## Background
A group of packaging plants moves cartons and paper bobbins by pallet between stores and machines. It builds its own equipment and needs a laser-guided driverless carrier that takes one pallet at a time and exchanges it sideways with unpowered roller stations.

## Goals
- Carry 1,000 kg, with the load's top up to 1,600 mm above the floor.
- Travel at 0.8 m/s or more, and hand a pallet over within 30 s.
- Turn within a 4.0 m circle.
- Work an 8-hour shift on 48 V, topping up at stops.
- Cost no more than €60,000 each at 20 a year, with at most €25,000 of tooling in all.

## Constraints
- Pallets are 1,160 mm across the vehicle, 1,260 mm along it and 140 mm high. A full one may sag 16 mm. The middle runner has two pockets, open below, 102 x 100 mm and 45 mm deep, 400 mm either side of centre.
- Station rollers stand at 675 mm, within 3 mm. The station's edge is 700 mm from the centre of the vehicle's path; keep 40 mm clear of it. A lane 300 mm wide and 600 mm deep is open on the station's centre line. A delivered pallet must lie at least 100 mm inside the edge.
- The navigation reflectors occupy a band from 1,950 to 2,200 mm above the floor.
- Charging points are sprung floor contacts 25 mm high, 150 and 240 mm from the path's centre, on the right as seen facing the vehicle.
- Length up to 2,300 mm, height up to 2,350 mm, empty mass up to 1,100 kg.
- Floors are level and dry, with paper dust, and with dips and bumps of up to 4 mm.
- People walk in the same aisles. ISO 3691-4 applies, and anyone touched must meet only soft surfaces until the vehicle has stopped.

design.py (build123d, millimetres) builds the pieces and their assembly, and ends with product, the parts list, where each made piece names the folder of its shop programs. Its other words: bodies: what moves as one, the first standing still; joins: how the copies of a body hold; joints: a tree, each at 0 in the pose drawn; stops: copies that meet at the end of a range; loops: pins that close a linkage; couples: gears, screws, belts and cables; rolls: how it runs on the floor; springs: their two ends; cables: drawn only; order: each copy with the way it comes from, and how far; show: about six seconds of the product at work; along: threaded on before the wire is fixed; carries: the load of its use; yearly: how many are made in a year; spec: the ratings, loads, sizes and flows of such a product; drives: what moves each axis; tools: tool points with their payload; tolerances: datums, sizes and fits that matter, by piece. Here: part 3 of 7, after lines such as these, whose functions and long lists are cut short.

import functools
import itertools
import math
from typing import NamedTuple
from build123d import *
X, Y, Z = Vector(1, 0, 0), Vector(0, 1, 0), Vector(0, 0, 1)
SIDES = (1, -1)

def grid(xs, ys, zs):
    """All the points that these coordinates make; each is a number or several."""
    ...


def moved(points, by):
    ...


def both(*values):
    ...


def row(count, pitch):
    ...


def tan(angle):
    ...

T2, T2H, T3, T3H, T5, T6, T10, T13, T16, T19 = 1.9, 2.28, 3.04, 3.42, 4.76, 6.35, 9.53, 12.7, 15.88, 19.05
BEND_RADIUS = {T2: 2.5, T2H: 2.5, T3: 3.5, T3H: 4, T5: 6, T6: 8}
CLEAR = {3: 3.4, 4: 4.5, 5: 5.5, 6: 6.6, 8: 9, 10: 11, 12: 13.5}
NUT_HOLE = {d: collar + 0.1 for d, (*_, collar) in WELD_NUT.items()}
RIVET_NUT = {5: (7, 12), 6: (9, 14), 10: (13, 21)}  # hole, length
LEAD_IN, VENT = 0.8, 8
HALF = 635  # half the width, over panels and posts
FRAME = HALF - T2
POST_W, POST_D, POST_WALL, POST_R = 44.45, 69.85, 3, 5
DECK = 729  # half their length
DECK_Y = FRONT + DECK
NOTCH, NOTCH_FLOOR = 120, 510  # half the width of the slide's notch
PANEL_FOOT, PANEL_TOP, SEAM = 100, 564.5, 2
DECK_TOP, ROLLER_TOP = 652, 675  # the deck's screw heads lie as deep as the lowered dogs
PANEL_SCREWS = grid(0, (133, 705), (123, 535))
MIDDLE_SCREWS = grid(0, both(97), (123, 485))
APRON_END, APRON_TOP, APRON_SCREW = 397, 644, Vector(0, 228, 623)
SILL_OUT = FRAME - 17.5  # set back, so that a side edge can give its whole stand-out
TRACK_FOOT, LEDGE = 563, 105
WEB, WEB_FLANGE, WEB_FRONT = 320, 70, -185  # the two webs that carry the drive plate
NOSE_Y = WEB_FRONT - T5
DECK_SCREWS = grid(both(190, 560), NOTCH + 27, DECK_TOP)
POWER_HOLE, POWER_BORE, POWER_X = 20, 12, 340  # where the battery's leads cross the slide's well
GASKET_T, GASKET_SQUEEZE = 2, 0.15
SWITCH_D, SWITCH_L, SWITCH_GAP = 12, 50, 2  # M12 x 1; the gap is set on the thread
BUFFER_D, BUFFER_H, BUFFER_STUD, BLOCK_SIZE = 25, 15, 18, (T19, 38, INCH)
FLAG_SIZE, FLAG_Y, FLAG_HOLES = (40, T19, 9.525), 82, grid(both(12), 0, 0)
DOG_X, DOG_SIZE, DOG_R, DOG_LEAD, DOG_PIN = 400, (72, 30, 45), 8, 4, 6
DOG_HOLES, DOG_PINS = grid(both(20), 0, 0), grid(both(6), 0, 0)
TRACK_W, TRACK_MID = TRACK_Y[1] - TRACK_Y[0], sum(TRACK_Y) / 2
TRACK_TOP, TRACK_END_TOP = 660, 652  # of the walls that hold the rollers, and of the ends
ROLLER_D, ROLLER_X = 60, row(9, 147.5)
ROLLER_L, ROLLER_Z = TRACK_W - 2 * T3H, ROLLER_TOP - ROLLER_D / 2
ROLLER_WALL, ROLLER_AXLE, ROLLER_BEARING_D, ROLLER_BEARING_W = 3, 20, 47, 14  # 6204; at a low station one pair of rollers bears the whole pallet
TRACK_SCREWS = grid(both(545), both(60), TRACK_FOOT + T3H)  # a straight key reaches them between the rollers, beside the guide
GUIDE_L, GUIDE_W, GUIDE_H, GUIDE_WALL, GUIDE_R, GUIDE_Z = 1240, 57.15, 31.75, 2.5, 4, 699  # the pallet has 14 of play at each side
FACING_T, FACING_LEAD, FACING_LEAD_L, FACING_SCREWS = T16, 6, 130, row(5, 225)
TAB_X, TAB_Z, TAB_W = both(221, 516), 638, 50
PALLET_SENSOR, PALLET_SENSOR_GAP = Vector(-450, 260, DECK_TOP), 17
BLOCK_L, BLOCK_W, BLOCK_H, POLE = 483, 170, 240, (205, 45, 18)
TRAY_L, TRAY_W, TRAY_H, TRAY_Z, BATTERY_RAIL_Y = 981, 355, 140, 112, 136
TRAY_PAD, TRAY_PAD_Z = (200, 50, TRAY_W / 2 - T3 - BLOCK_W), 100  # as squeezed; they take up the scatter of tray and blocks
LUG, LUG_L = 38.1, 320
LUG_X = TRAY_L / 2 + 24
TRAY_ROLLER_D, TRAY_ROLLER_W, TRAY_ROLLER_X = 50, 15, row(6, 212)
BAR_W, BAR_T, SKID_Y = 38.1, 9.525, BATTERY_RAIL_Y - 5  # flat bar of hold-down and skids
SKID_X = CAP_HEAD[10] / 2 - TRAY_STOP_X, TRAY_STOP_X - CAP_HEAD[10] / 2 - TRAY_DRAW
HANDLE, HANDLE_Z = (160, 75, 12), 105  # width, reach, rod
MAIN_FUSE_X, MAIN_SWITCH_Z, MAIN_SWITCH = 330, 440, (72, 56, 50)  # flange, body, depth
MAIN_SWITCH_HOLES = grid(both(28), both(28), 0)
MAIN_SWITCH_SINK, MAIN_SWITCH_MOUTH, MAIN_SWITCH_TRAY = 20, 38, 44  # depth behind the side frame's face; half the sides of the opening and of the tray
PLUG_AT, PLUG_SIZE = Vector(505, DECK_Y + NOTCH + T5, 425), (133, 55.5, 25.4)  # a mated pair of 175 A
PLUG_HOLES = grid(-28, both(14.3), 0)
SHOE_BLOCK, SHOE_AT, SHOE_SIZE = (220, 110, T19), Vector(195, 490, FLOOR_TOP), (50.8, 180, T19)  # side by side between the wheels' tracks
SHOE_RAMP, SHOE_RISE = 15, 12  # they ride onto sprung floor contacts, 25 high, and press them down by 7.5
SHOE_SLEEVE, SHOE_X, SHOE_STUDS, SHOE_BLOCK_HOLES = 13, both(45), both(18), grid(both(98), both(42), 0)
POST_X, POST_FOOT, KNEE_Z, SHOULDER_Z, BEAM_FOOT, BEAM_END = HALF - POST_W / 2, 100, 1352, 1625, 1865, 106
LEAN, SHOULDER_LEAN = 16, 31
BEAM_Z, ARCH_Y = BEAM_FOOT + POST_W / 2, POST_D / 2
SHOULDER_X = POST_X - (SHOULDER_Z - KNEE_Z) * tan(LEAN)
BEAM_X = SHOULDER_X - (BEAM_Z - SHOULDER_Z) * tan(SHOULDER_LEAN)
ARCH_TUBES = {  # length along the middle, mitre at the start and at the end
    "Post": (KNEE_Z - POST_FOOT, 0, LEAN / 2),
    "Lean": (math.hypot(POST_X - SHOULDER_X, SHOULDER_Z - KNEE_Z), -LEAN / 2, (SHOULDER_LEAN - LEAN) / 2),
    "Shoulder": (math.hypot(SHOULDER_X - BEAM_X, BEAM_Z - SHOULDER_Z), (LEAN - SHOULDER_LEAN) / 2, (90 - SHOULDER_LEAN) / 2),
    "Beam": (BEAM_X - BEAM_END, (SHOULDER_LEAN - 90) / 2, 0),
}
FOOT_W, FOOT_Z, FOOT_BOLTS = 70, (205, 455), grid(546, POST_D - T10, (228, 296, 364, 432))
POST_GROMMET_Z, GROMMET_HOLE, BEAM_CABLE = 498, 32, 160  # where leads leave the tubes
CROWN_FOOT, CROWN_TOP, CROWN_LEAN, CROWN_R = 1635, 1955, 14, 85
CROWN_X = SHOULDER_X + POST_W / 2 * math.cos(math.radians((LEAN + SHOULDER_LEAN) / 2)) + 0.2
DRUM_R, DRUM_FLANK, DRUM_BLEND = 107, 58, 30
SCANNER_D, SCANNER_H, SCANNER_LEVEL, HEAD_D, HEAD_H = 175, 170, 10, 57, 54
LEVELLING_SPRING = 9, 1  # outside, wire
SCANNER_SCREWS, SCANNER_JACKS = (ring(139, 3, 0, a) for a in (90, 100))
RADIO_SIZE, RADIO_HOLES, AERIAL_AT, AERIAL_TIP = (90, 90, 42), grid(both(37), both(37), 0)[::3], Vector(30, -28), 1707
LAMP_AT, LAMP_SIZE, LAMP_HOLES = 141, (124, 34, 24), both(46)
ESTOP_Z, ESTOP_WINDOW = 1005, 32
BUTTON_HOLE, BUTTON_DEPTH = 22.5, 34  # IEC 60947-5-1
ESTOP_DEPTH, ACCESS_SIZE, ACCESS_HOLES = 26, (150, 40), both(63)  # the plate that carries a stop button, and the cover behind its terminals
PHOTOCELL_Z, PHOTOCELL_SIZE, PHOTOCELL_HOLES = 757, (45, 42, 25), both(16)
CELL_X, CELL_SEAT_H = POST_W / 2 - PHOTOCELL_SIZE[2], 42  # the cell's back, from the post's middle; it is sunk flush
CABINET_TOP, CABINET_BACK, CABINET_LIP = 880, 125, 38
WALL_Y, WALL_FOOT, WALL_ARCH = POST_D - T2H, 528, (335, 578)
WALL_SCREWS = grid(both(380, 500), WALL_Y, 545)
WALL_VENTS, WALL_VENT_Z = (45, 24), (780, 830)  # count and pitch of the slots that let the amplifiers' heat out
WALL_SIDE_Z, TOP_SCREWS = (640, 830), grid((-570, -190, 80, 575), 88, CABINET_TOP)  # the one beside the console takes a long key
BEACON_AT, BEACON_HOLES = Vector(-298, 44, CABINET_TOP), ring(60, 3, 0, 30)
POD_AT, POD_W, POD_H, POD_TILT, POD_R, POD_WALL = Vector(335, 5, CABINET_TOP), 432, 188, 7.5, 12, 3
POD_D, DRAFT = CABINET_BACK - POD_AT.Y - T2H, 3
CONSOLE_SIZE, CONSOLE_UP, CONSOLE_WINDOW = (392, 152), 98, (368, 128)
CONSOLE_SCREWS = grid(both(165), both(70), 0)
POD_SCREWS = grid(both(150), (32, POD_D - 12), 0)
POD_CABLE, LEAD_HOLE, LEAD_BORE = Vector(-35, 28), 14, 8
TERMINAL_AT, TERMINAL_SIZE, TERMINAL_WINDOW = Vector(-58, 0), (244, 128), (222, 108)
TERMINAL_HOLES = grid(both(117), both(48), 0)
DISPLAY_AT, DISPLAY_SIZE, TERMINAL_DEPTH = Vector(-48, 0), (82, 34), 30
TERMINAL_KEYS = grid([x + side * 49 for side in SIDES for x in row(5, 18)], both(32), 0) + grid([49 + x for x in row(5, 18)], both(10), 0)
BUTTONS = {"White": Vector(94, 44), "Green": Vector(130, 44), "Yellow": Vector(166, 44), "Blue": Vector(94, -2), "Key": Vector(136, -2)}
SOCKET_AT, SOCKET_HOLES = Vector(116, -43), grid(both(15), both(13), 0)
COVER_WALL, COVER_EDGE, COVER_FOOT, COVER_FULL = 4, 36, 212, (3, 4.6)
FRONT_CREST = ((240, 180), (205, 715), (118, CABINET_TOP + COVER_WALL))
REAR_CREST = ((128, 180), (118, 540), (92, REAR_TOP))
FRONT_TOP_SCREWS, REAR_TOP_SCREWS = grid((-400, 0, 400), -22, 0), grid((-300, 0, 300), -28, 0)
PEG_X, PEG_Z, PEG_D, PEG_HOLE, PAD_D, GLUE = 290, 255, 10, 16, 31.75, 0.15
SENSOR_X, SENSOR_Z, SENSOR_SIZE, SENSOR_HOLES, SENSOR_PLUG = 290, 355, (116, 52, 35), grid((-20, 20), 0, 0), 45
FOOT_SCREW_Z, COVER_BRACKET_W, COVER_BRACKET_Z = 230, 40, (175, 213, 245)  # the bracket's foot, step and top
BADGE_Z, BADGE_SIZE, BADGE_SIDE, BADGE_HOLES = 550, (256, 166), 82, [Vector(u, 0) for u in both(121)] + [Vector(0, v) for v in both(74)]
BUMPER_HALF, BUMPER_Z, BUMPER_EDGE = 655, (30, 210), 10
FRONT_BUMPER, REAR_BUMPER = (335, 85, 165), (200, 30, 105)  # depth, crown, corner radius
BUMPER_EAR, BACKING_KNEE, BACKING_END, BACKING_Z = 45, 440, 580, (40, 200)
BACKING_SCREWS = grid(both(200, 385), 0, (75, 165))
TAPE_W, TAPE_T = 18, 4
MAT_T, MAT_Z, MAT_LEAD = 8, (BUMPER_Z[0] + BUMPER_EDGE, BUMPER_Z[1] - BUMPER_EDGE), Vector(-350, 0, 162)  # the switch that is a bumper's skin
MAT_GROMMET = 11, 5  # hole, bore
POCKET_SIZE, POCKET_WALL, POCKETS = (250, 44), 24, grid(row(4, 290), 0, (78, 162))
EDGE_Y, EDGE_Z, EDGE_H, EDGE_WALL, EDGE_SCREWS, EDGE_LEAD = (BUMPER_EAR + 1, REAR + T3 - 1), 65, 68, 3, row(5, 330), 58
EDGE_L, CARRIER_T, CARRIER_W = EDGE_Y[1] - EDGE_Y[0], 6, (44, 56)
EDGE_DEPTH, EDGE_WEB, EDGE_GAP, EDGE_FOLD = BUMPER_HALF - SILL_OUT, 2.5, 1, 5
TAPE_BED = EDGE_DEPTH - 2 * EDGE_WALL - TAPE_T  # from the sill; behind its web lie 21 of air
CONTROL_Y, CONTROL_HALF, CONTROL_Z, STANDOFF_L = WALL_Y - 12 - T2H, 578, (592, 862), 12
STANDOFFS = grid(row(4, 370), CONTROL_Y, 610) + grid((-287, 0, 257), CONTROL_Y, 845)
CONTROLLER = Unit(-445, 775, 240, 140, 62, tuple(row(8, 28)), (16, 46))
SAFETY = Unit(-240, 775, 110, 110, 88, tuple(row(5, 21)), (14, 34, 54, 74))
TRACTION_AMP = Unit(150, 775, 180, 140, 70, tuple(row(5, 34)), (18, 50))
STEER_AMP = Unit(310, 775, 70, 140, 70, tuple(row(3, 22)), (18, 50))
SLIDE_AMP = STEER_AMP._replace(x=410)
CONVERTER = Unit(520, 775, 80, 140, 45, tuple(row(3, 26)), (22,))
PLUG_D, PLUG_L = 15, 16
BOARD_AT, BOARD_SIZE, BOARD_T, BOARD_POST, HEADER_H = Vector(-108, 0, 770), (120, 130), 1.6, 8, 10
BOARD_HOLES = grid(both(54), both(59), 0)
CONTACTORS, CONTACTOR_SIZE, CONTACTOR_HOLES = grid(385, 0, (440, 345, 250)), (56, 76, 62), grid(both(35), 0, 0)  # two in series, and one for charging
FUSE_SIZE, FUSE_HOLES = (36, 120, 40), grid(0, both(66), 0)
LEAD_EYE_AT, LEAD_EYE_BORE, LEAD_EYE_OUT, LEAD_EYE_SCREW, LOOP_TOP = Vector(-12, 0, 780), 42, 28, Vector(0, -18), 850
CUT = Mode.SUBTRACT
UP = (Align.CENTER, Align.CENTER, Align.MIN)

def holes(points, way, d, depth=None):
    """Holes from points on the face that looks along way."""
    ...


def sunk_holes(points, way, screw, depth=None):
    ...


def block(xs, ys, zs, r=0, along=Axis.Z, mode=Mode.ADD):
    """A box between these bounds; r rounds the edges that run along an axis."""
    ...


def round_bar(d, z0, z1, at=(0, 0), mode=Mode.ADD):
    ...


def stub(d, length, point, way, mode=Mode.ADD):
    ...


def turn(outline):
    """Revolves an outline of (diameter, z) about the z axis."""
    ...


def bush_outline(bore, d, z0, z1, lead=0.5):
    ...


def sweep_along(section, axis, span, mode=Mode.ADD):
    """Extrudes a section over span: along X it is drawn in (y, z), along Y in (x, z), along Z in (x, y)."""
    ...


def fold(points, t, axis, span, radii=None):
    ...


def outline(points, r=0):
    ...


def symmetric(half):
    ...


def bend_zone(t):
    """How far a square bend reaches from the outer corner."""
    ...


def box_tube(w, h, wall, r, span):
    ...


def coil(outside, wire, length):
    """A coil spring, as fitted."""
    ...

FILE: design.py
def make_buffer():
    with BuildPart() as buffer:
        turn([(0, -BUFFER_STUD), (6, -BUFFER_STUD), (6, 0), (BUFFER_D, 0), (BUFFER_D, BUFFER_H - 2), (BUFFER_D - 4, BUFFER_H), (0, BUFFER_H)])
    return buffer.part


def make_flag():
    with BuildPart() as flag:
        Box(*FLAG_SIZE, align=(Align.CENTER, Align.CENTER, Align.MAX))
        holes(FLAG_HOLES, Z, 4)
    return flag.part


def make_dog():
    with BuildPart() as dog:
        with BuildSketch():
            RectangleRounded(*DOG_SIZE[:2], DOG_R)
        extrude(amount=DOG_SIZE[2])
        chamfer(dog.edges().group_by(Axis.Z)[-1], DOG_LEAD)
        sunk_holes(moved(DOG_HOLES, Z * DOG_SIZE[2]), Z, 8)
        holes(DOG_PINS, -Z, DOG_PIN)
    return dog.part


# ---------------------------------------------------------------- roller tracks, guides and panels


def make_roller_track():
    """A tray whose ends are part of the vehicle's sides; its outer wall lies at +y."""
    zone, y, height = bend_zone(T3H), TRACK_W / 2, TRACK_END_TOP - TRACK_FOOT
    with BuildPart() as track:
        fold([(-y, TRACK_TOP - TRACK_FOOT), (-y, 0), (y, 0), (y, TRACK_TOP - TRACK_FOOT)], T3H, X, both(HALF - zone - 2))
        fold([(-HALF, height), (-HALF, 0), (HALF, 0), (HALF, height)], T3H, Y, both(y - zone - 2))
        for side in SIDES:
            block((side * HALF, side * (HALF - T3H)), (APRON_END + SEAM - TRACK_MID, DECK - 1 - TRACK_MID), (zone + 2, height), 2, Axis.X)
        for x in ROLLER_X[1:-1]:  # vents for the battery's gas, too narrow for a finger
            block((x - VENT / 2, x + VENT / 2), both(y - 50), (0, T3H), 3, mode=CUT)
        holes(grid(ROLLER_X, 0, ROLLER_Z - TRACK_FOOT), Y, CLEAR[8], TRACK_W)
        holes(grid(TAB_X, y, TAB_Z - TRACK_FOOT), Y, CLEAR[8], T3H)
        holes(moved(TRACK_SCREWS, -Z * TRACK_FOOT), Z, CLEAR[10], T3H)  # wide, to set the guides to the pallet
    return track.part


def make_roller():
    end, bore, seat = ROLLER_L / 2 - 3, ROLLER_AXLE + 0.4, ROLLER_BEARING_D + 0.1
    floor = end - ROLLER_BEARING_W - 3.1
    half = [(ROLLER_D - 2 * ROLLER_WALL, floor - 2), (bore, floor - 2), (bore, floor), (seat, floor), (seat, end - 2.9), (bore, end - 2.9), (bore, end), (ROLLER_D - 3, end), (ROLLER_D, end - 1.5)]
    with BuildPart() as roller:
        turn([*half, *[(d, -z) for d, z in reversed(half)]])
    return roller.part


def make_roller_axle():
    """With its two sealed bearings."""
    with BuildPart() as axle:
        Cylinder(ROLLER_AXLE / 2, ROLLER_L)
        for side in SIDES:
            round_bar(ROLLER_BEARING_D, side * (ROLLER_L / 2 - 6 - ROLLER_BEARING_W), side * (ROLLER_L / 2 - 6))
            holes([(0, 0, side * ROLLER_L / 2)], Z * side, 8, 18)
    return axle.part


def make_guide():
    with BuildPart() as guide:
        box_tube(GUIDE_W, GUIDE_H, GUIDE_WALL, GUIDE_R, both(GUIDE_L / 2))
        holes(grid(-GUIDE_W / 2, 0, FACING_SCREWS), -X, RIVET_NUT[5][0], GUIDE_WALL + 1)
    return guide.part


def make_guide_tab():
    with BuildPart() as tab:
        block(both(TAB_W / 2), (-22, GUIDE_Z + 8 - TAB_Z), (0, T5), 4)
        with BuildSketch():
            SlotCenterToCenter(6, CLEAR[8], rotation=90)
        extrude(amount=T5, mode=CUT)
    return tab.part


def facing_outline():
    """Both ends taper, flat enough for the slide to draw a full pallet in along them."""
    end, thin = GUIDE_L / 2, FACING_T - FACING_LEAD_L * tan(FACING_LEAD)
    half = [(0, end), (-thin, end), (-FACING_T, end - FACING_LEAD_L)]
    return [*half, *[(x, -z) for x, z in reversed(half)]]


def make_facing():
    """It lies on x = 0."""
    with BuildPart() as facing_strip:
        sweep_along(outline(facing_outline()), Y, both(GUIDE_H / 2))
        sunk_holes(grid(-FACING_T, 0, FACING_SCREWS), -X, 5)
    return facing_strip.part


def make_deck_cover():
    """z = 0 is its top, and y counts from the middle of the deck."""
    zone, drop = bend_zone(T2), PANEL_TOP + SEAM - DECK_TOP
    with BuildPart() as cover:
        fold([(HALF, drop), (HALF, 0), (-HALF, 0), (-HALF, drop)], T2, Y, (NOTCH, APRON_END - zone - 2))
        fold([(APRON_END, -28), (APRON_END, 0), (APRON_END - 20, 0)], T2, X, both(HALF - zone - 4))
        for side in SIDES:
            block((side * HALF, side * FRAME), (NOTCH, APRON_END), (drop, -zone - 2))
            holes([APRON_SCREW + Vector(side * HALF, 0, -DECK_TOP)], X * side, CLEAR[6], T2)
        holes(moved(DECK_SCREWS, -Z * DECK_TOP), Z, CLEAR[6], T2)
        holes([PALLET_SENSOR - Z * DECK_TOP], Z, SWITCH_D + 0.5, T2)
    return cover.part


def make_side_panel():
    """It lies on x = 0, and y counts from the middle of the deck."""
    with BuildPart() as panel:
        block((0, T2), (NOTCH + SEAM / 2, DECK - 1), (PANEL_FOOT, PANEL_TOP), 2, Axis.X)
        holes(PANEL_SCREWS, X, CLEAR[6])
    return panel.part


def make_middle_panel():
    top = NOTCH_FLOOR + BEND_RADIUS[T2] + T2
    with BuildPart() as panel:
        fold([(T2, PANEL_FOOT), (T2, top), (-30, top)], T2, Y, both(NOTCH - SEAM / 2))
        holes(MIDDLE_SCREWS, X, CLEAR[6], T2)
    return panel.part


def make_switch_panel():
    """The middle panel of the right side"""
    half = MAIN_SWITCH_MOUTH
    with BuildPart() as panel:
        add(make_middle_panel())
        block((0, T2), both(half), (MAIN_SWITCH_Z - half, MAIN_SWITCH_Z + half), 4, Axis.X, CUT)
    return panel.part


# ---------------------------------------------------------------- battery


def make_battery_tray():
    x, y, zone = TRAY_L / 2, TRAY_W / 2, bend_zone(T3) + 1
    with BuildPart() as tray:
        fold([(-y, TRAY_H), (-y, 0), (y, 0), (y, TRAY_H)], T3, X, both(x - zone))
        fold([(-x, TRAY_H), (-x, 0), (x, 0), (x, TRAY_H)], T3, Y, both(y - zone))
        holes(grid(both(x - 40), 0, T3), Z, 14, T3)  # drains
    return tray.part


def make_tray_lug():
    """An angle with its corner on the y axis."""
    with BuildPart() as lug:
        sweep_along(outline([(0, 0), (LUG, 0), (LUG, T5), (T5, T5), (T5, LUG), (0, LUG)]), Y, both(LUG_L / 2))
        holes(grid(LUG_X - TRAY_L / 2, both(BATTERY_RAIL_Y), T5), Z, CLEAR[6], T5)
        holes([(LUG_X - TRAY_L / 2, 0, T5)], Z, 8, T5)
    return lug.part


def make_tray_skid():
    """It runs outside the rollers, which guide it, and between two stop screws."""
    with BuildPart() as skid:
        block(SKID_X, both(BAR_W / 2), (-BAR_T, 0))
    return skid.part


def make_tray_pad():
    with BuildPart() as pad:
        Box(*TRAY_PAD, align=UP)
    return pad.part


def make_tray_handle():
    """It stands on z = 0."""
    w, reach, rod = HANDLE
    with BuildPart() as handle:
        with BuildLine(Plane.XZ) as bow_line:
            FilletPolyline((w / 2, 0), (w / 2, reach), (-w / 2, reach), (-w / 2, 0), radius=2 * rod)
        with BuildSketch() as section:
            with Locations((w / 2, 0)):
                Circle(rod / 2)
        sweep(section.sketch, bow_line.line)
    return handle.part


def make_tray_roller():
    """The rail's side is z = 0."""
    with BuildPart() as roller:
        turn(bush_outline(15.1, TRAY_ROLLER_D, 1, 1 + TRAY_ROLLER_W, 1))
    return roller.part


def make_tray_roller_stud():
    top = 1.1 + TRAY_ROLLER_W
    with BuildPart() as pin:
        turn([(0, -18), (9, -18), (10, -17.5), (10, 0), (22, 0), (22, 0.9), (15, 0.9), (15, top), (22, top), (22, top + 3), (0, top + 3)])
        with BuildSketch(Plane.XY.offset(top + 3)):
            RegularPolygon(3, 6, major_radius=False)
        extrude(amount=-5, mode=CUT)
    return pin.part


def make_hold_down():
    """It also carries the main fuse."""
    with BuildPart() as bar:
        Box(2 * LUG_X + 30, BAR_W, BAR_T, align=UP)
        holes(grid(both(LUG_X), 0, 0), -Z, CLEAR[8])
        holes([(MAIN_FUSE_X + p.Y, 0, 0) for p in FUSE_HOLES], -Z, 5)
    return bar.part


def make_battery():
    with BuildPart() as battery:
        Box(BLOCK_L, BLOCK_W, BLOCK_H, align=UP)
        chamfer(battery.edges().group_by(Axis.Z)[0], 4)
        for x in both(POLE[0]):
            round_bar(22, BLOCK_H, BLOCK_H + POLE[2], (x, POLE[1]))
        for x in row(6, 62):
            round_bar(26, BLOCK_H, BLOCK_H + 5, (x, 10))  # vent plugs
    return battery.part


def make_battery_plug():
    """Both halves of the isolating plug, mated; it lies on z = 0."""
    w, h, d = PLUG_SIZE
    with BuildPart() as plug:
        block(both(w / 2), both(h / 2), (0, d), 4, Axis.X)
        block((-3, 3), both(h / 2 + 1), (d - 2, d), mode=CUT)
        holes(PLUG_HOLES, -Z, CLEAR[6])
    return plug.part


def make_main_switch():
    """Its flange lies on z = 0, and its studs lie along x."""
    flange, body, depth = MAIN_SWITCH
    with BuildPart() as switch:
        block(both(flange / 2), both(flange / 2), (0, 3), 4)
        round_bar(body, -depth, 0)
        for x in both(body / 4):
            round_bar(14, -depth - 14, -depth, (x, 0))
        round_bar(16, -10, 3, mode=CUT)
        round_bar(24, -16, -10, mode=CUT)
        holes(MAIN_SWITCH_HOLES, -Z, CLEAR[5])
    return switch.part


def make_main_switch_knob():
    with BuildPart() as knob:
        round_bar(24, -16, -10)
        round_bar(16, -10, 3)
        round_bar(50, 3, 7)
        block(both(6), both(24), (7, 19), 4)
    return knob.part


def make_shoe_block():
    with BuildPart() as insulator:
        Box(*SHOE_BLOCK, align=UP)
        holes(SHOE_BLOCK_HOLES, -Z, CLEAR[6])
        holes(grid(SHOE_X, SHOE_STUDS, 0), -Z, SHOE_SLEEVE + 0.5)
    return insulator.part


def make_charging_shoe():
    w, length, t = SHOE_SIZE
    with BuildPart() as shoe:
        sweep_along(outline(symmetric([(length / 2 - SHOE_RISE / tan(SHOE_RAMP), -t), (length / 2, SHOE_RISE - t), (length / 2, 0)])), X, both(w / 2))
        holes(grid(0, SHOE_STUDS, 0), Z, 8)
    return shoe.part


# ---------------------------------------------------------------- arch
# Each tube runs along z from its lower knee, with the outside of the arch at +x.


def arch_tube(name):
    length, start, end = ARCH_TUBES[name]
    box_tube(POST_W, POST_D, POST_WALL, POST_R, (-POST_W, length + POST_W))
    split(bisect_by=Plane((0, 0, 0), z_dir=(-tan(start), 0, 1)))
    split(bisect_by=Plane((0, 0, length), z_dir=(tan(end), 0, -1)))


def on_post(side, heights):
    return grid(side * POST_W / 2, 0, [z - POST_FOOT for z in heights])


def make_post():
    wall = POST_WALL + 1
    with BuildPart() as post:
        arch_tube("Post")
        stop, cell = ESTOP_Z - POST_FOOT, PHOTOCELL_Z - POST_FOOT
        for side in SIDES:  # front and back are alike, so that one post serves both sides of the vehicle
            holes([(0, side * POST_D / 2, stop)], Y * side, ESTOP_WINDOW, wall)
            holes(grid(0, side * POST_D / 2, [stop + z for z in ACCESS_HOLES]), Y * side, 4, wall)
        block((POST_W / 2 - wall, POST_W / 2), both(PHOTOCELL_SIZE[1] / 2 + 0.5), [cell + z for z in both(PHOTOCELL_SIZE[0] / 2 + 0.5)], 2, Axis.X, CUT)
        block((CELL_X - T3 - 0.1, CELL_X + 0.1), both(POST_D / 2), [cell + z for z in both(CELL_SEAT_H / 2 + 0.1)], mode=CUT)
        holes(on_post(-1, [POST_GROMMET_Z]), -X, GROMMET_HOLE, wall)
        holes(on_post(-1, WALL_SIDE_Z), -X, RIVET_NUT[5][0], wall)
    return post.part


def make_lean():
    with BuildPart() as lean:
        arch_tube("Lean")
        holes(grid(0, 0, [LAMP_AT + z for z in LAMP_HOLES]), X, CLEAR[4])
        holes([(POST_W / 2, 0, LAMP_AT)], X, 10.5, POST_WALL + 1)
    return lean.part


def make_shoulder():
    with BuildPart() as shoulder:
        arch_tube("Shoulder")
    return shoulder.part


def make_beam():
    with BuildPart() as beam:
        arch_tube("Beam")
        holes([(-POST_W / 2, 0, BEAM_X - BEAM_CABLE)], -X, PEG_HOLE, POST_WALL + 1)
    return beam.part


def make_arch_foot():
    with BuildPart() as foot:
        block((HALF - POST_W - FOOT_W, HALF - POST_W), (-T10, 0), FOOT_Z)
        holes([(p.X, 0, p.Z) for p in FOOT_BOLTS], Y, CLEAR[12])
    return foot.part


def crown_line(out):
    """The crown's front in plan, out before the tubes, and the radii of its three bends."""
    apex = (DRUM_R - T2 + out) / math.cos(math.radians(DRUM_FLANK))
    face = -ARCH_Y - out
    foot = (apex + face) / tan(DRUM_FLANK)
    return [(HALF, face), (foot, face), (0, -apex), (-foot, face), (-HALF, face)], [DRUM_BLEND, DRUM_R - T2, DRUM_BLEND]


def crown_arch():
    """The underside of the crown's top."""
    top = CROWN_TOP - T2
    return symmetric([(-CROWN_X, CROWN_FOOT), ((top - CROWN_FOOT) * tan(CROWN_LEAN) - CROWN_X, top)])

def make_crown_face():
    """The scanner's axis is the z axis."""
    slant = POST_W / 2 / math.cos(math.radians(SHOULDER_LEAN))
    inside = lambda z: SHOULDER_X - slant - (z - SHOULDER_Z) * tan(SHOULDER_LEAN)
    with BuildPart() as face:
        line, radii = crown_line(0)
        fold(line, T2, Z, (CROWN_FOOT, CROWN_TOP), radii)
        with BuildSketch() as front:
            Polygon(*reversed(crown_arch()), *symmetric([(-inside(CROWN_FOOT), CROWN_FOOT), (-inside(BEAM_FOOT), BEAM_FOOT)]), align=None)
            fillet(front.vertices().group_by(Axis.Y)[-1], CROWN_R)
        sweep_along(front.sketch, Y, both(2 * DRUM_R), Mode.INTERSECT)
    return face.part


def make_crown_top():
    line, radii = crown_line(T2)
    with BuildPart() as top:
        fold(crown_arch(), T2, Y, both(2 * DRUM_R), [CROWN_R, CROWN_R])
        with BuildSketch() as plan:
            with BuildLine():
                FilletPolyline(*line, radius=[DRUM_BLEND, DRUM_R, DRUM_BLEND])
                Polyline(line[-1], (-HALF, 0), (HALF, 0), line[0])
            make_face()
            mirror(about=Plane.XZ)
            Circle(SCANNER_D / 2 + 3, mode=CUT)
        sweep_along(plan.sketch, Z, (CROWN_FOOT - 9, CROWN_TOP + 9), Mode.INTERSECT)
    return top.part


def make_scanner_seat():
    with BuildPart() as seat:
        with BuildSketch():
            Circle(DRUM_R + 1)
            RectangleRounded(2 * BEAM_END + 56, POST_D - 6, 6)
        extrude(amount=-T5)
        holes(SCANNER_SCREWS, Z, CLEAR[5])
        holes(SCANNER_JACKS, Z, 5)
        holes(RADIO_HOLES, Z, 4)
    return seat.part


def make_scanner():
    with BuildPart() as scanner:
        turn([(0, 0), (SCANNER_D - 16, 0), (SCANNER_D - 16, 40), (SCANNER_D, 48), (SCANNER_D, SCANNER_H), (0, SCANNER_H)])
        fillet(scanner.edges().group_by(Axis.Z)[-1], 6)
        stub(PLUG_D, 12, (8 - SCANNER_D / 2 + 4, 0, 14), -X)
        round_bar(20.1, SCANNER_H - 40, SCANNER_H, mode=CUT)
        round_bar(40.2, SCANNER_H - 40, SCANNER_H - 28, mode=CUT)
        holes(SCANNER_SCREWS, -Z, 5, 14)
    return scanner.part


def make_scanner_head():
    with BuildPart() as head:
        turn([(0, -39.9), (40, -39.9), (40, -28.1), (20, -28.1), (20, 1), (HEAD_D, 1), (HEAD_D - 9, HEAD_H), (0, HEAD_H)])
        fillet(head.edges().group_by(Axis.Z)[-1], 8)
        stub(24, 12, (0, HEAD_D / 2 - 9, HEAD_H / 2), Y, CUT)  # the beam's window
    return head.part


def make_levelling_spring():
    with BuildPart() as spring:
        coil(*LEVELLING_SPRING, SCANNER_LEVEL)
    return spring.part


def make_radio():
    """It hangs under z = 0."""
    w, d, h = RADIO_SIZE
    with BuildPart() as radio:
        block(both(w / 2), both(d / 2), (-h, 0), 8)
        stub(PLUG_D, PLUG_L, (-w / 2, 0, -h / 2), -X)
        holes(RADIO_HOLES, Z, CLEAR[4])
        holes([AERIAL_AT - Z * h], -Z, 12, 10)
    return radio.part


def make_aerial():
    tip = AERIAL_TIP - (BEAM_FOOT - T5 - RADIO_SIZE[2])
    with BuildPart() as aerial:
        turn([(0, 8), (12, 8), (12, 0), (22, 0), (22, -30), (16, -36), (8, -40), (6, tip + 2), (4, tip), (0, tip)])
    return aerial.part


def make_amber_lamp():
    """It lies on z = 0, its thick end toward +x."""
    length, w, h = LAMP_SIZE
    with BuildPart() as lamp:
        with BuildSketch():
            SlotOverall(length, w)
        extrude(amount=h)
        split(bisect_by=Plane((length / 2, 0, h), z_dir=(0.07, 0, -1)))
        fillet(lamp.faces().sort_by(Axis.Z)[-1].edges(), 10)
        holes(grid(LAMP_HOLES, 0, 0), -Z, 4, 8)
    return lamp.part


def make_stop_plate():
    with BuildPart() as plate:
        with BuildSketch():
            RectangleRounded(*ACCESS_SIZE, 4)
        extrude(amount=T2H)
        holes([(0, 0, 0)], -Z, BUTTON_HOLE)
        holes(grid(ACCESS_HOLES, 0, 0), -Z, CLEAR[4])
    return plate.part


def make_access_cover():
    with BuildPart() as cover:
        with BuildSketch():
            RectangleRounded(*ACCESS_SIZE, 4)
        extrude(amount=T2)
        holes(grid(ACCESS_HOLES, 0, 0), -Z, CLEAR[4])
    return cover.part


def button_barrel(depth):
    """Bezel, M22 barrel and contacts of a one-piece 22 mm button; the panel's face is z = 0."""
    turn([(0, -depth), (21, -depth), (21, -13), (22, -13), (22, 0), (29.5, 0), (29.5, 8), (27, 10), (23, 10), (23, 4), (0, 4)])


def make_stop_button():
    """Both contacts lie inside its barrel, and their blade terminals are reached through the post."""
    with BuildPart() as body:
        button_barrel(ESTOP_DEPTH)
        with Locations(*grid(both(5), both(4), -ESTOP_DEPTH - 7)):
            Box(2.8, 0.8, 7, align=UP)
    return body.part


def make_button_body():
    with BuildPart() as body:
        button_barrel(BUTTON_DEPTH)
    return body.part


def make_button_nut():
    with BuildPart() as nut:
        round_bar(29, 0, 6)
        with PolarLocations(14.5, 12):
            Cylinder(1.4, 6, align=UP, mode=CUT)
        round_bar(22, 0, 6, mode=CUT)
    return nut.part


def make_button_cap():
    with BuildPart() as cap:
        round_bar(22.9, 4, 14)
        fillet(cap.edges().group_by(Axis.Z)[-1], 3)
    return cap.part


def make_key_barrel():
    with BuildPart() as barrel:
        round_bar(22.9, 4, 16)
        block(both(11), both(1.5), (16, 40), 1, Axis.Z)
    return barrel.part


def make_mushroom():
    with BuildPart() as head:
        round_bar(40, 21, 39)
        fillet(head.edges().group_by(Axis.Z)[-1], 9)
        round_bar(22.9, 4, 21)
    return head.part


def make_cell_seat():
    """It passes through slots in a post's front and back, and is welded there; the docking cell lies on z = 0."""
    with BuildPart() as seat:
        block(both(CELL_SEAT_H / 2), both(POST_D / 2 - 1), (-T3, 0))
        holes(grid(PHOTOCELL_HOLES, 0, 0), Z, 3)
    return seat.part


def make_photocell():
    w, h, d = PHOTOCELL_SIZE
    with BuildPart() as cell:
        block(both(w / 2), both(h / 2), (0, d), 2)
        holes(grid(0, both(10), d), Z, 14, 1.5)  # sender and receiver
        for side in SIDES:
            block(both(w / 2 - 3), (side * h / 2, side * (h / 2 - 1)), (3, d - 3), mode=CUT)  # the window over its signal lamps
        with Locations(*grid(PHOTOCELL_HOLES, 0, d)):
            CounterBoreHole(CLEAR[3] / 2, 3.25, 4)
    return cell.part


# ---------------------------------------------------------------- cabinet and console

COVER_UP = Vector(0, -tan(DRAFT), 1).normalized()


def on_cover_top(crest, points, below):
    return [Vector(p.X, p.Y, crest[-1][1] + p.Y * tan(DRAFT)) - COVER_UP * below for p in points]


def make_cabinet_wall():
    """Its back is y = 0."""
    x, top, zone = HALF - POST_W, CABINET_TOP - T2H, bend_zone(T2H)
    with BuildPart() as wall:
        fold([(-x, ARCH_Y - POST_D - 14), (-x, 0), (x, 0), (x, ARCH_Y - POST_D - 14)][::-1], T2H, Z, (WALL_FOOT, top - zone - 2))
        fold([(32, top), (-T2H, top), (-T2H, top - 20)], T2H, X, both(x - zone - 3))
        block(both(WALL_ARCH[0]), (-T2H, 0), (WALL_FOOT - 20, WALL_ARCH[1]), 10, Axis.Y, CUT)
        holes([(p.X, 0, p.Z) for p in WALL_SCREWS + STANDOFFS], Y, CLEAR[5], T2H)
        holes([(p.X, p.Y - POST_D, top) for p in TOP_SCREWS], Z, NUT_HOLE[5], T2H)
        for u in row(*WALL_VENTS):
            block((u - VENT / 2, u + VENT / 2), (-T2H, 0), WALL_VENT_Z, 3, Axis.Y, CUT)
        holes(grid(0, ARCH_Y - POST_D, WALL_SIDE_Z), X, CLEAR[5], x)
    return wall.part


def make_cabinet_top():
    """z = 0 is its top; the sloping lip carries the front cover."""
    with BuildPart() as top:
        fold([(CABINET_BACK, -24), (CABINET_BACK, 0), (0, 0), (-CABINET_LIP, -CABINET_LIP * tan(DRAFT))], T2H, X, both(HALF - POST_W - 0.5))
        for side in SIDES:
            block((side * 470, side * HALF), (-2 * CABINET_LIP, 3), both(10), mode=CUT)
        holes(moved(on_cover_top(FRONT_CREST, FRONT_TOP_SCREWS, COVER_WALL), -Z * CABINET_TOP), COVER_UP, NUT_HOLE[5], T2H + 1)
        holes(moved(TOP_SCREWS, -Z * CABINET_TOP) + moved(POD_SCREWS, POD_AT - Z * CABINET_TOP), Z, CLEAR[5], T2H)
        holes(moved(BEACON_HOLES, BEACON_AT - Z * CABINET_TOP), Z, CLEAR[5], T2H)
        holes([BEACON_AT - Z * CABINET_TOP], Z, LEAD_HOLE, T2H)
        holes([POD_AT + POD_CABLE - Z * CABINET_TOP], Z, POWER_HOLE, T2H)
    return top.part


CONSOLE = Plane((0, CONSOLE_UP * math.sin(math.radians(POD_TILT)), CONSOLE_UP * math.cos(math.radians(POD_TILT))), x_dir=X, z_dir=(0, -1, tan(POD_TILT)))
POD_BACK = Plane((0, POD_D, 0), x_dir=X, z_dir=(0, 1, tan(POD_TILT)))  # it leans in as the front does


def on_console(points, height=0):
    return [CONSOLE.from_local_coords(Vector(p) + Z * height) for p in points]


def pod_body(wall):
    """The pod, less wall, running on past its foot and its back. Its front foot is the origin."""
    back, low, knee = POD_D + 5 + wall, -20 - wall, POD_H * tan(POD_TILT)
    front = lambda z: z * tan(POD_TILT) + wall / math.cos(math.radians(POD_TILT))
    roof = lambda y: POD_H - wall + (y - knee) * tan(DRAFT)
    with BuildPart() as body:
        sweep_along(outline([(front(low), low), (back, low), (back, roof(back)), (front(roof(knee + wall)), roof(knee + wall))]), X, both(POD_W))
        sweep_along(outline(symmetric([(POD_W / 2 - wall + y * tan(DRAFT), y) for y in (-20, back)])), Z, both(2 * POD_H), Mode.INTERSECT)
        fillet([e for e in body.edges() if e.center().Y < back - 1 and e.center().Z > low + 1], POD_R - wall)
    return body.part


def make_console_pod():
    with BuildPart() as pod:
        add(pod_body(0))
        add(pod_body(POD_WALL), mode=CUT)
        split(bisect_by=Plane.XY.offset(0.5))
        split(bisect_by=POD_BACK.offset(-0.3), keep=Keep.BOTTOM)
        with BuildSketch(CONSOLE):
            RectangleRounded(*CONSOLE_WINDOW, 5)
        extrude(amount=POD_WALL + 1, both=True, mode=CUT)
        holes(on_console(CONSOLE_SCREWS), CONSOLE.z_dir, CLEAR[4], POD_WALL + 1)
    return pod.part


def make_console_bracket():
    foot = POD_WALL / math.cos(math.radians(POD_TILT))
    top = POD_H - POD_R - 2
    with BuildPart() as bracket:
        fold([(foot + top * tan(POD_TILT), top), (foot, 0), (POD_SCREWS[0].Y + 24, 0)], T2H, X, both(CONSOLE_SIZE[0] / 2))
        with BuildSketch(CONSOLE):
            RectangleRounded(*CONSOLE_WINDOW, 5)
        extrude(amount=-POD_WALL - T2H - 1, mode=CUT)
        holes(on_console(CONSOLE_SCREWS, -POD_WALL), CONSOLE.z_dir, NUT_HOLE[4], T2H + 1)
        holes(POD_SCREWS[::2], -Z, NUT_HOLE[5], T2H)
        holes([POD_CABLE], -Z, POWER_HOLE, T2H)
    return bracket.part


def make_console_back():
    lean, low = tan(POD_TILT), bend_zone(T2H) + 3
    top = POD_H + (POD_D - 2 * POD_H * lean) * tan(DRAFT)
    heel, slope = POD_D + T2H * math.hypot(1, lean), math.hypot(1, lean)
    with BuildPart() as back:
        with BuildSketch(POD_BACK) as face:
            Polygon(*symmetric([(POD_W / 2 + (POD_D - z * lean) * tan(DRAFT), -z * slope) for z in (top, low)]), align=None)
            fillet(face.vertices().group_by(Axis.Y)[0], POD_R)
        extrude(amount=T2H)
        fold([(POD_D - 24, 0), (heel, 0), (heel - 2 * low * lean, 2 * low)], T2H, X, both(CONSOLE_SIZE[0] / 2))
        holes(POD_SCREWS[1::2], -Z, NUT_HOLE[5], T2H)
    return back.part


def make_console_gasket():
    with BuildPart() as gasket:
        with BuildSketch():
            RectangleRounded(*CONSOLE_SIZE, 4)
            RectangleRounded(*CONSOLE_WINDOW, 5, mode=CUT)
        extrude(amount=GASKET_T)
        holes(CONSOLE_SCREWS, -Z, CLEAR[4])
    return gasket.part


def make_console_panel():
    with BuildPart() as panel:
        with BuildSketch():
            RectangleRounded(*CONSOLE_SIZE, 4)
            with Locations(TERMINAL_AT):
                RectangleRounded(*TERMINAL_WINDOW, 2, mode=CUT)
        extrude(amount=T2H)
        holes([*BUTTONS.values(), SOCKET_AT], -Z, BUTTON_HOLE)
        holes(CONSOLE_SCREWS, -Z, CLEAR[4])
        holes(moved(TERMINAL_HOLES, TERMINAL_AT), -Z, CLEAR[3])
        holes(moved(SOCKET_HOLES, SOCKET_AT), -Z, CLEAR[3])
    return panel.part


def make_terminal():
    (w, h), (inner_w, inner_h) = TERMINAL_SIZE, TERMINAL_WINDOW
    with BuildPart() as terminal:
        block(both(w / 2), both(h / 2), (0, 6), 3)
        block(both(inner_w / 2 - 0.5), both(inner_h / 2 - 0.5), (-TERMINAL_DEPTH, 0), 3)
        with Locations(*moved(TERMINAL_KEYS, Z * 6)):
            Box(14, 15, 1.5, align=UP)
        with Locations(DISPLAY_AT + Z * 6):
            Box(*DISPLAY_SIZE, 4, mode=CUT)
        holes(TERMINAL_HOLES, -Z, 3, 5)
    return terminal.part


def make_display():
    with BuildPart() as display:
        Box(*DISPLAY_SIZE, 1.5, align=UP)
    return display.part


def make_service_socket():
    with BuildPart() as socket:
        block(both(20), both(18), (0, 2.5), 3)
        round_bar(22, -20, 8)
        round_bar(17, 3, 8, mode=CUT)
        holes(SOCKET_HOLES, -Z, CLEAR[3])
    return socket.part


def make_beacon_foot():
    with BuildPart() as foot:
        turn([(24, 0), (78, 0), (78, 8), (36, 12), (34, 22), (25, 22), (25, 8), (12, 8), (12, 3), (24, 3)])
        with Locations(*moved(BEACON_HOLES, Z * 12)):
            CounterBoreHole(CLEAR[5] / 2, 5.25, 6)
    return foot.part


def make_beacon_tube():
    with BuildPart() as tube:
        turn([(21, 8), (25, 8), (25, 112), (21, 112)])
    return tube.part


def make_beacon_body():
    """Terminal base and sounder."""
    with BuildPart() as body:
        turn([(0, 112), (25, 112), (25, 96), (66, 96), (72, 100), (72, 148), (68, 152), (68, 232), (60, 232), (60, 222), (0, 222)])
    return body.part


def make_beacon_lens():
    with BuildPart() as lens:
        round_bar(70, 232, 298)
        fillet(lens.edges().group_by(Axis.Z)[-1], 5)
        round_bar(60, 222, 232)
    return lens.part


# ---------------------------------------------------------------- covers, bumpers and safety edges
# Covers and bumpers stand before y = 0; the rear ones are turned round.


def bow(half, depth, z, full, back):
    """A cover in plan: half a superellipse, which falls to the front by the draft."""
    turns = [math.radians(a) for a in range(0, 181, 10)]
    reach = [(abs(math.cos(t)) ** full + abs(math.sin(t)) ** full) ** (-1 / full) for t in turns]
    plan = [(half * r * math.cos(t), back - (depth + back) * r * math.sin(t)) for t, r in zip(turns, reach)]
    points = [Vector(x, y, z + y * tan(DRAFT)) for x, y in plan]
    return Wire([Edge.make_spline(points, parameters=list(range(len(points)))), Edge.make_line(points[-1], points[0])])


@functools.cache
def cover_body(crest, wall):
    """A cover's outer body, less wall, lofted through bows along its crest."""
    top, knee = crest[-1][1], crest[1][1]
    with BuildSketch(), BuildLine(mode=Mode.PRIVATE) as ridge:
        FilletPolyline(*crest, (0, top), radius=(350, COVER_EDGE + 10))
    line = Wire(ridge.edges().sort_by(Axis.Y)[:-1])
    up, count, bows = (line @ 0).Y < (line @ 1).Y, round(line.length / 13), []
    for k in range(count + 1):
        u = k / count * (1 - 2 / line.length)
        point, way = (line @ u, line % u) if up else (line @ (1 - u), -(line % (1 - u)))
        depth, z = point.X - wall * way.Y, point.Y + wall * way.X
        half = HALF - COVER_EDGE + math.sqrt((COVER_EDGE - wall) ** 2 - max(z - top + COVER_EDGE, 0) ** 2)
        rise = min(max((point.Y - knee + 100) / (top - knee + 100), 0), 1)
        bows.append(bow(half, depth, z, COVER_FULL[0] + (COVER_FULL[1] - COVER_FULL[0]) * rise**2, 7 + wall / 4))
    return Solid.make_loft(bows)


def cover_shell(crest, screws):
    add(cover_body(crest, 0))
    add(cover_body(crest, COVER_WALL), mode=CUT)
    split(bisect_by=Plane.XY.offset(COVER_FOOT))
    split(bisect_by=Plane.XZ.offset(0.5))
    holes(on_cover_top(crest, screws, 0), COVER_UP, CLEAR[6], COVER_WALL + 2)


@functools.cache
def on_cover(crest, x, z):
    """The point of a cover's outer face, and the way that it looks there."""
    return min(cover_body(crest, 0).find_intersection_points(Axis((x, 0, z), Y)), key=lambda hit: hit[0].Y)


def badge_plane():
    point, way = on_cover(FRONT_CREST, 0, BADGE_Z)
    return Plane(point + way * 0.25, x_dir=X, z_dir=(0, way.Y, way.Z))


def cover_foot(depth):
    """The place of the screw at the front cover's foot, this deep under its face."""
    point, way = on_cover(FRONT_CREST, 0, FOOT_SCREW_Z)
    return Plane(point - way * depth, x_dir=X, z_dir=(0, way.Y, way.Z))


def make_cover_bracket():
    """It reaches from the nose plate over the bumper to the screw at the cover's foot"""
    seat, (foot, step, top) = cover_foot(COVER_WALL + GLUE), COVER_BRACKET_Z
    face = [(seat.origin.Y - (z - seat.origin.Z) * seat.z_dir.Z / seat.z_dir.Y, z) for z in (top, step)]
    with BuildPart() as bracket:
        fold([*face, (WEB_FRONT, step), (WEB_FRONT, foot)], T3, X, both(COVER_BRACKET_W / 2))
        holes([seat.origin], seat.z_dir, 5, T3 + 1)
    return bracket.part


def make_front_cover():
    w, h, _ = SENSOR_SIZE
    with BuildPart() as cover:
        cover_shell(FRONT_CREST, FRONT_TOP_SCREWS)
        for x in both(SENSOR_X):
            block((x - w / 2 - 1.5, x + w / 2 + 1.5), (-300, -100), (SENSOR_Z - h / 2 - 1.5, SENSOR_Z + h / 2 + 1.5), 4, Axis.Y, CUT)
        holes([badge_plane().from_local_coords(p) for p in BADGE_HOLES], badge_plane().z_dir, 1.8, 3 * COVER_WALL)
        holes([cover_foot(0).origin], cover_foot(0).z_dir, CLEAR[6], COVER_WALL + 2)
    return cover.part


def make_rear_cover():
    with BuildPart() as cover:
        cover_shell(REAR_CREST, REAR_TOP_SCREWS)
    return cover.part


def peg(crest, x, seat):
    """A pad that is bonded inside a cover, with a peg along +z that enters a grommet at y = seat"""
    point, way = on_cover(crest, x, PEG_Z)
    slope = Vector(math.hypot(way.X, way.Z), 0, way.Y)
    length = seat - point.Y + (COVER_WALL + GLUE) / way.Y
    turn([(0, -length - 10), (PAD_D, -length - 10), (PAD_D, -2.5 - (PAD_D - 22) / 2), (22, -2.5), (PEG_D, -2.5), (PEG_D, 10), (PEG_D - 4, 15), (0, 15)])
    split(bisect_by=Plane((0, 0, -length), z_dir=-slope))


def make_front_peg():
    with BuildPart() as part:
        peg(FRONT_CREST, PEG_X, NOSE_Y)
    return part.part


def make_rear_peg():
    with BuildPart() as part:
        peg(REAR_CREST, 0, 0)
    return part.part


def make_badge():
    w, h = BADGE_SIZE
    with BuildPart() as badge:
        sweep_along(outline([(w / 2, -BADGE_SIDE / 2), (w / 2, BADGE_SIDE / 2), (0, h / 2), (-w / 2, BADGE_SIDE / 2), (-w / 2, -BADGE_SIDE / 2), (0, -h / 2)], 3), Z, (0, T3))
        holes(BADGE_HOLES, -Z, 2.5)
    return badge.part


def make_obstacle_sensor():
    """Its back is z = 0, and its plug lies toward +x."""
    w, h, d = SENSOR_SIZE
    with BuildPart() as sensor:
        block(both(w / 2), both(h / 2), (0, d), 3)
        block(both(w / 2 - 8), (8 - h / 2, h / 2 - 8), (d - 1, d), 2, mode=CUT)
        round_bar(12, -PLUG_L, 0, (SENSOR_PLUG, 0))
        holes(SENSOR_HOLES, -Z, 5, 10)
    return sensor.part


def bow_radius(shape):
    return (BUMPER_HALF**2 + shape[1] ** 2) / (2 * shape[1])


def bumper_front(shape, inset, x):
    """The y of a bumper's bow at x, inset under its face."""
    return bow_radius(shape) - shape[0] - math.sqrt((bow_radius(shape) - inset) ** 2 - x**2)


def bumper_plan(shape, back, inset=0):
    half = BUMPER_HALF - inset
    left, middle, right = ((x, bumper_front(shape, inset, x)) for x in (-half, 0, half))
    with BuildSketch() as plan:
        with BuildLine():
            Polyline(left, (-half, back), (half, back), right)
            ThreePointArc(right, middle, left)
        make_face()
        fillet(plan.vertices().group_by(Axis.Y)[0], shape[2] - inset)
    return plan.sketch


def mat_plan(shape, back):
    return bumper_plan(shape, back) - bumper_plan(shape, back + 1, MAT_T)


def bumper_body(shape, back):
    """With the bed of its switch mat."""
    with BuildPart() as body:
        sweep_along(bumper_plan(shape, back), Z, BUMPER_Z)
        ends = body.edges().group_by(Axis.Z)
        fillet([e for e in ends[0] + ends[-1] if e.center().Y < back - 1], BUMPER_EDGE)
        sweep_along(mat_plan(shape, back), Z, MAT_Z, CUT)
    return body.part


def core_out(shape, back, lead):
    """Pockets that let the foam give by two thirds of its depth, and the way of the mat's lead"""
    with BuildPart(mode=Mode.PRIVATE) as cores:
        for p in POCKETS:
            block([p.X + u for u in both(POCKET_SIZE[0] / 2)], (-shape[0], back), [p.Z + v for v in both(POCKET_SIZE[1] / 2)], 12, Axis.Y)
        sweep_along(bumper_plan(shape, back, MAT_T + POCKET_WALL), Z, BUMPER_Z, Mode.INTERSECT)
    add(cores.part, mode=CUT)
    holes([(lead, back, MAT_LEAD.Z)], Y, 12)


def make_front_bumper():
    face = NOSE_Y - T3
    with BuildPart() as bumper:
        add(bumper_body(FRONT_BUMPER, BUMPER_EAR))
        sweep_along(outline(symmetric([(BACKING_KNEE, face), (HALF, face + HALF - BACKING_KNEE), (HALF, BUMPER_EAR + 1)])), Z, BUMPER_Z, CUT)  # the backing's bed
        core_out(FRONT_BUMPER, BUMPER_EAR, MAT_LEAD.X)
    return bumper.part


def make_rear_bumper():
    with BuildPart() as bumper:
        add(bumper_body(REAR_BUMPER, -T3))
        core_out(REAR_BUMPER, -T3, -MAT_LEAD.X)
    return bumper.part


def make_switch_mat(shape, back):
    """It is the bumper's whole face, round both corners to the side edges, so that a leg presses it directly."""
    with BuildPart() as mat:
        sweep_along(mat_plan(shape, back), Z, MAT_Z)
    return mat.part


def make_front_backing():
    """Its back is y = 0"""
    with BuildPart() as backing:
        fold(symmetric([(-BACKING_END, BACKING_END - BACKING_KNEE - T3), (-BACKING_KNEE, -T3)]), T3, Z, BACKING_Z)
        holes(BACKING_SCREWS, Y, NUT_HOLE[6], T3)
        holes([MAT_LEAD], Y, MAT_GROMMET[0], T3)
    return backing.part


def make_rear_backing():
    with BuildPart() as backing:
        block(both(SILL_OUT - 2), (-T3, 0), BACKING_Z, 4, Axis.Y)
        holes(BACKING_SCREWS, Y, NUT_HOLE[6])
        holes([(-MAT_LEAD.X, 0, MAT_LEAD.Z)], Y, MAT_GROMMET[0])
    return backing.part


def make_tape_switch(length):
    with BuildPart() as tape:
        Box(length, TAPE_W, TAPE_T, align=UP)
    return tape.part


def carrier_section():
    """(height, out from the sill) of the rail that a side edge hooks on."""
    neck, head = (w / 2 for w in CARRIER_W)
    return symmetric([(neck, 0), (neck, CARRIER_T / 2), (head, CARRIER_T / 2), (head, CARRIER_T)])


def edge_section():
    """The rubber side edge: two hooks, two walls that fold inward, and the web that bears the nose."""
    neck, head, half, web = CARRIER_W[0] / 2 + 0.2, CARRIER_W[1] / 2 + 0.1, EDGE_H / 2, TAPE_BED - EDGE_WEB
    root, wall = CARRIER_T + EDGE_WALL, half - EDGE_WALL
    knee = (root + web) / 2
    return symmetric([
        (wall, web), (wall - EDGE_FOLD, knee), (wall, root + 1), (head - 3, root), (head - 3, CARRIER_T), (head, CARRIER_T), (head, CARRIER_T / 2), (neck, CARRIER_T / 2), (neck, 0.2),
        (half, 0.2), (half, root + 1), (half - EDGE_FOLD, knee), (half, web), (half, EDGE_DEPTH - 6), (half - 6, EDGE_DEPTH),
    ])


def edge_nose():
    """The hollow of its nose: the tape switch's bed, and a rib that closes the switch."""
    bed, reach, skin = TAPE_W / 2 + 0.1, EDGE_H / 2 - 8, EDGE_DEPTH - EDGE_WALL
    return symmetric([(bed, TAPE_BED), (bed, TAPE_BED + 2), (reach, TAPE_BED + 2), (reach, skin), (3, skin), (3, TAPE_BED + TAPE_T + EDGE_GAP)])


def make_edge_carrier():
    """It runs along z from its front end"""
    with BuildPart() as carrier:
        sweep_along(outline(carrier_section()), Z, (0, EDGE_L))
        sunk_holes(grid(0, CARRIER_T, [DECK_Y - EDGE_Y[0] + y for y in EDGE_SCREWS]), Y, 4)
        holes([(0, 0, EDGE_LEAD - EDGE_Y[0])], -Y, MAT_GROMMET[0])
    return carrier.part


def make_side_edge():
    with BuildPart() as edge:
        sweep_along(outline(edge_section()), Z, (0, EDGE_L))
        sweep_along(outline(edge_nose()), Z, (0, EDGE_L), CUT)
        holes([(0, TAPE_BED - EDGE_WEB, EDGE_LEAD - EDGE_Y[0])], -Y, 7, EDGE_WEB + 1)  # for the tape's lead
    return edge.part


# ---------------------------------------------------------------- electrics
# Bought units lie on z = 0 with their plugs toward -y.


def unit_holes(u):
    return grid(both(u.w / 2 + 6), both(u.h / 5), 0)[::3]


def on_wall(at, points):
    """Points of a unit on a wall that looks to -y."""
    return [at + Vector(p.X, -p.Z, p.Y) for p in points]


def make_unit(u, fins=0):
    with BuildPart() as unit:
        block(both(u.w / 2 + 12), both(u.h / 5 + 8), (0, 2), 3)
        block(both(u.w / 2), both(u.h / 2), (0, u.d), 3, Axis.Y)
        for x in row(fins, 10):
            block((x - 3, x + 3), both(u.h / 2), (u.d - 10, u.d), mode=CUT)
        for plug in grid(u.plugs, -u.h / 2, u.rows):
            stub(PLUG_D, PLUG_L, plug, -Y)
        holes(unit_holes(u), -Z, CLEAR[4], 2)
    return unit.part


def make_contactor():
    w, h, d = CONTACTOR_SIZE
    with BuildPart() as contactor:
        block(both(w / 2 + 14), both(12), (0, 2), 3)
        block(both(w / 2), both(h / 2), (0, d), 5)
        for y in both(h / 2 - 14):
            round_bar(14, d, d + 14, (0, y))
        holes(CONTACTOR_HOLES, -Z, CLEAR[5], 2)
    return contactor.part


def make_fuse_holder():
    w, h, d = FUSE_SIZE
    with BuildPart() as holder:
        block(both(w / 2), both(h / 2 + 13), (0, 2), 3)
        block(both(w / 2), both(h / 2), (0, d), 5)
        for y in both(h / 2 - 16):
            round_bar(14, d, d + 14, (0, y))
        holes(FUSE_HOLES, -Z, CLEAR[5], 2)
    return holder.part


def make_lead_eye():
    """The traction leads run loosely through it."""
    with BuildPart() as eye:
        block(both(7), (LEAD_EYE_SCREW.Y - 8, 6), (0, 2), 3)
        stub(LEAD_EYE_BORE + 12, 12, (0, -6, LEAD_EYE_OUT), Y)
        stub(LEAD_EYE_BORE, 12, (0, -6, LEAD_EYE_OUT), Y, CUT)
        holes([LEAD_EYE_SCREW], -Z, CLEAR[4], 2)
    return eye.part


def make_standoff(d, length, flats):
    with BuildPart() as standoff:
        with BuildSketch():
            RegularPolygon(flats / 2, 6, major_radius=False)
            Circle(d / 2, mode=CUT)
        extrude(amount=length)
    return standoff.part


UNITS = (CONTROLLER, SAFETY, TRACTION_AMP, STEER_AMP, SLIDE_AMP, CONVERTER)


def make_control_plate():
    """Its face is y = 0."""
    with BuildPart() as plate:
        block(both(CONTROL_HALF), (0, T2H), CONTROL_Z, 5, Axis.Y)
        holes([(p.X, 0, p.Z) for p in STANDOFFS], -Y, CLEAR[5])
        holes([p for u in UNITS for p in on_wall(Vector(u.x, 0, u.z), unit_holes(u))] + on_wall(LEAD_EYE_AT, [LEAD_EYE_SCREW]), -Y, CLEAR[4])
        holes(on_wall(BOARD_AT, BOARD_HOLES), -Y, CLEAR[3])
    return plate.part


def make_stop_board():
    with BuildPart() as board:
        Box(*BOARD_SIZE, BOARD_T, align=UP)
        holes(BOARD_HOLES, -Z, 3.2)
    return board.part
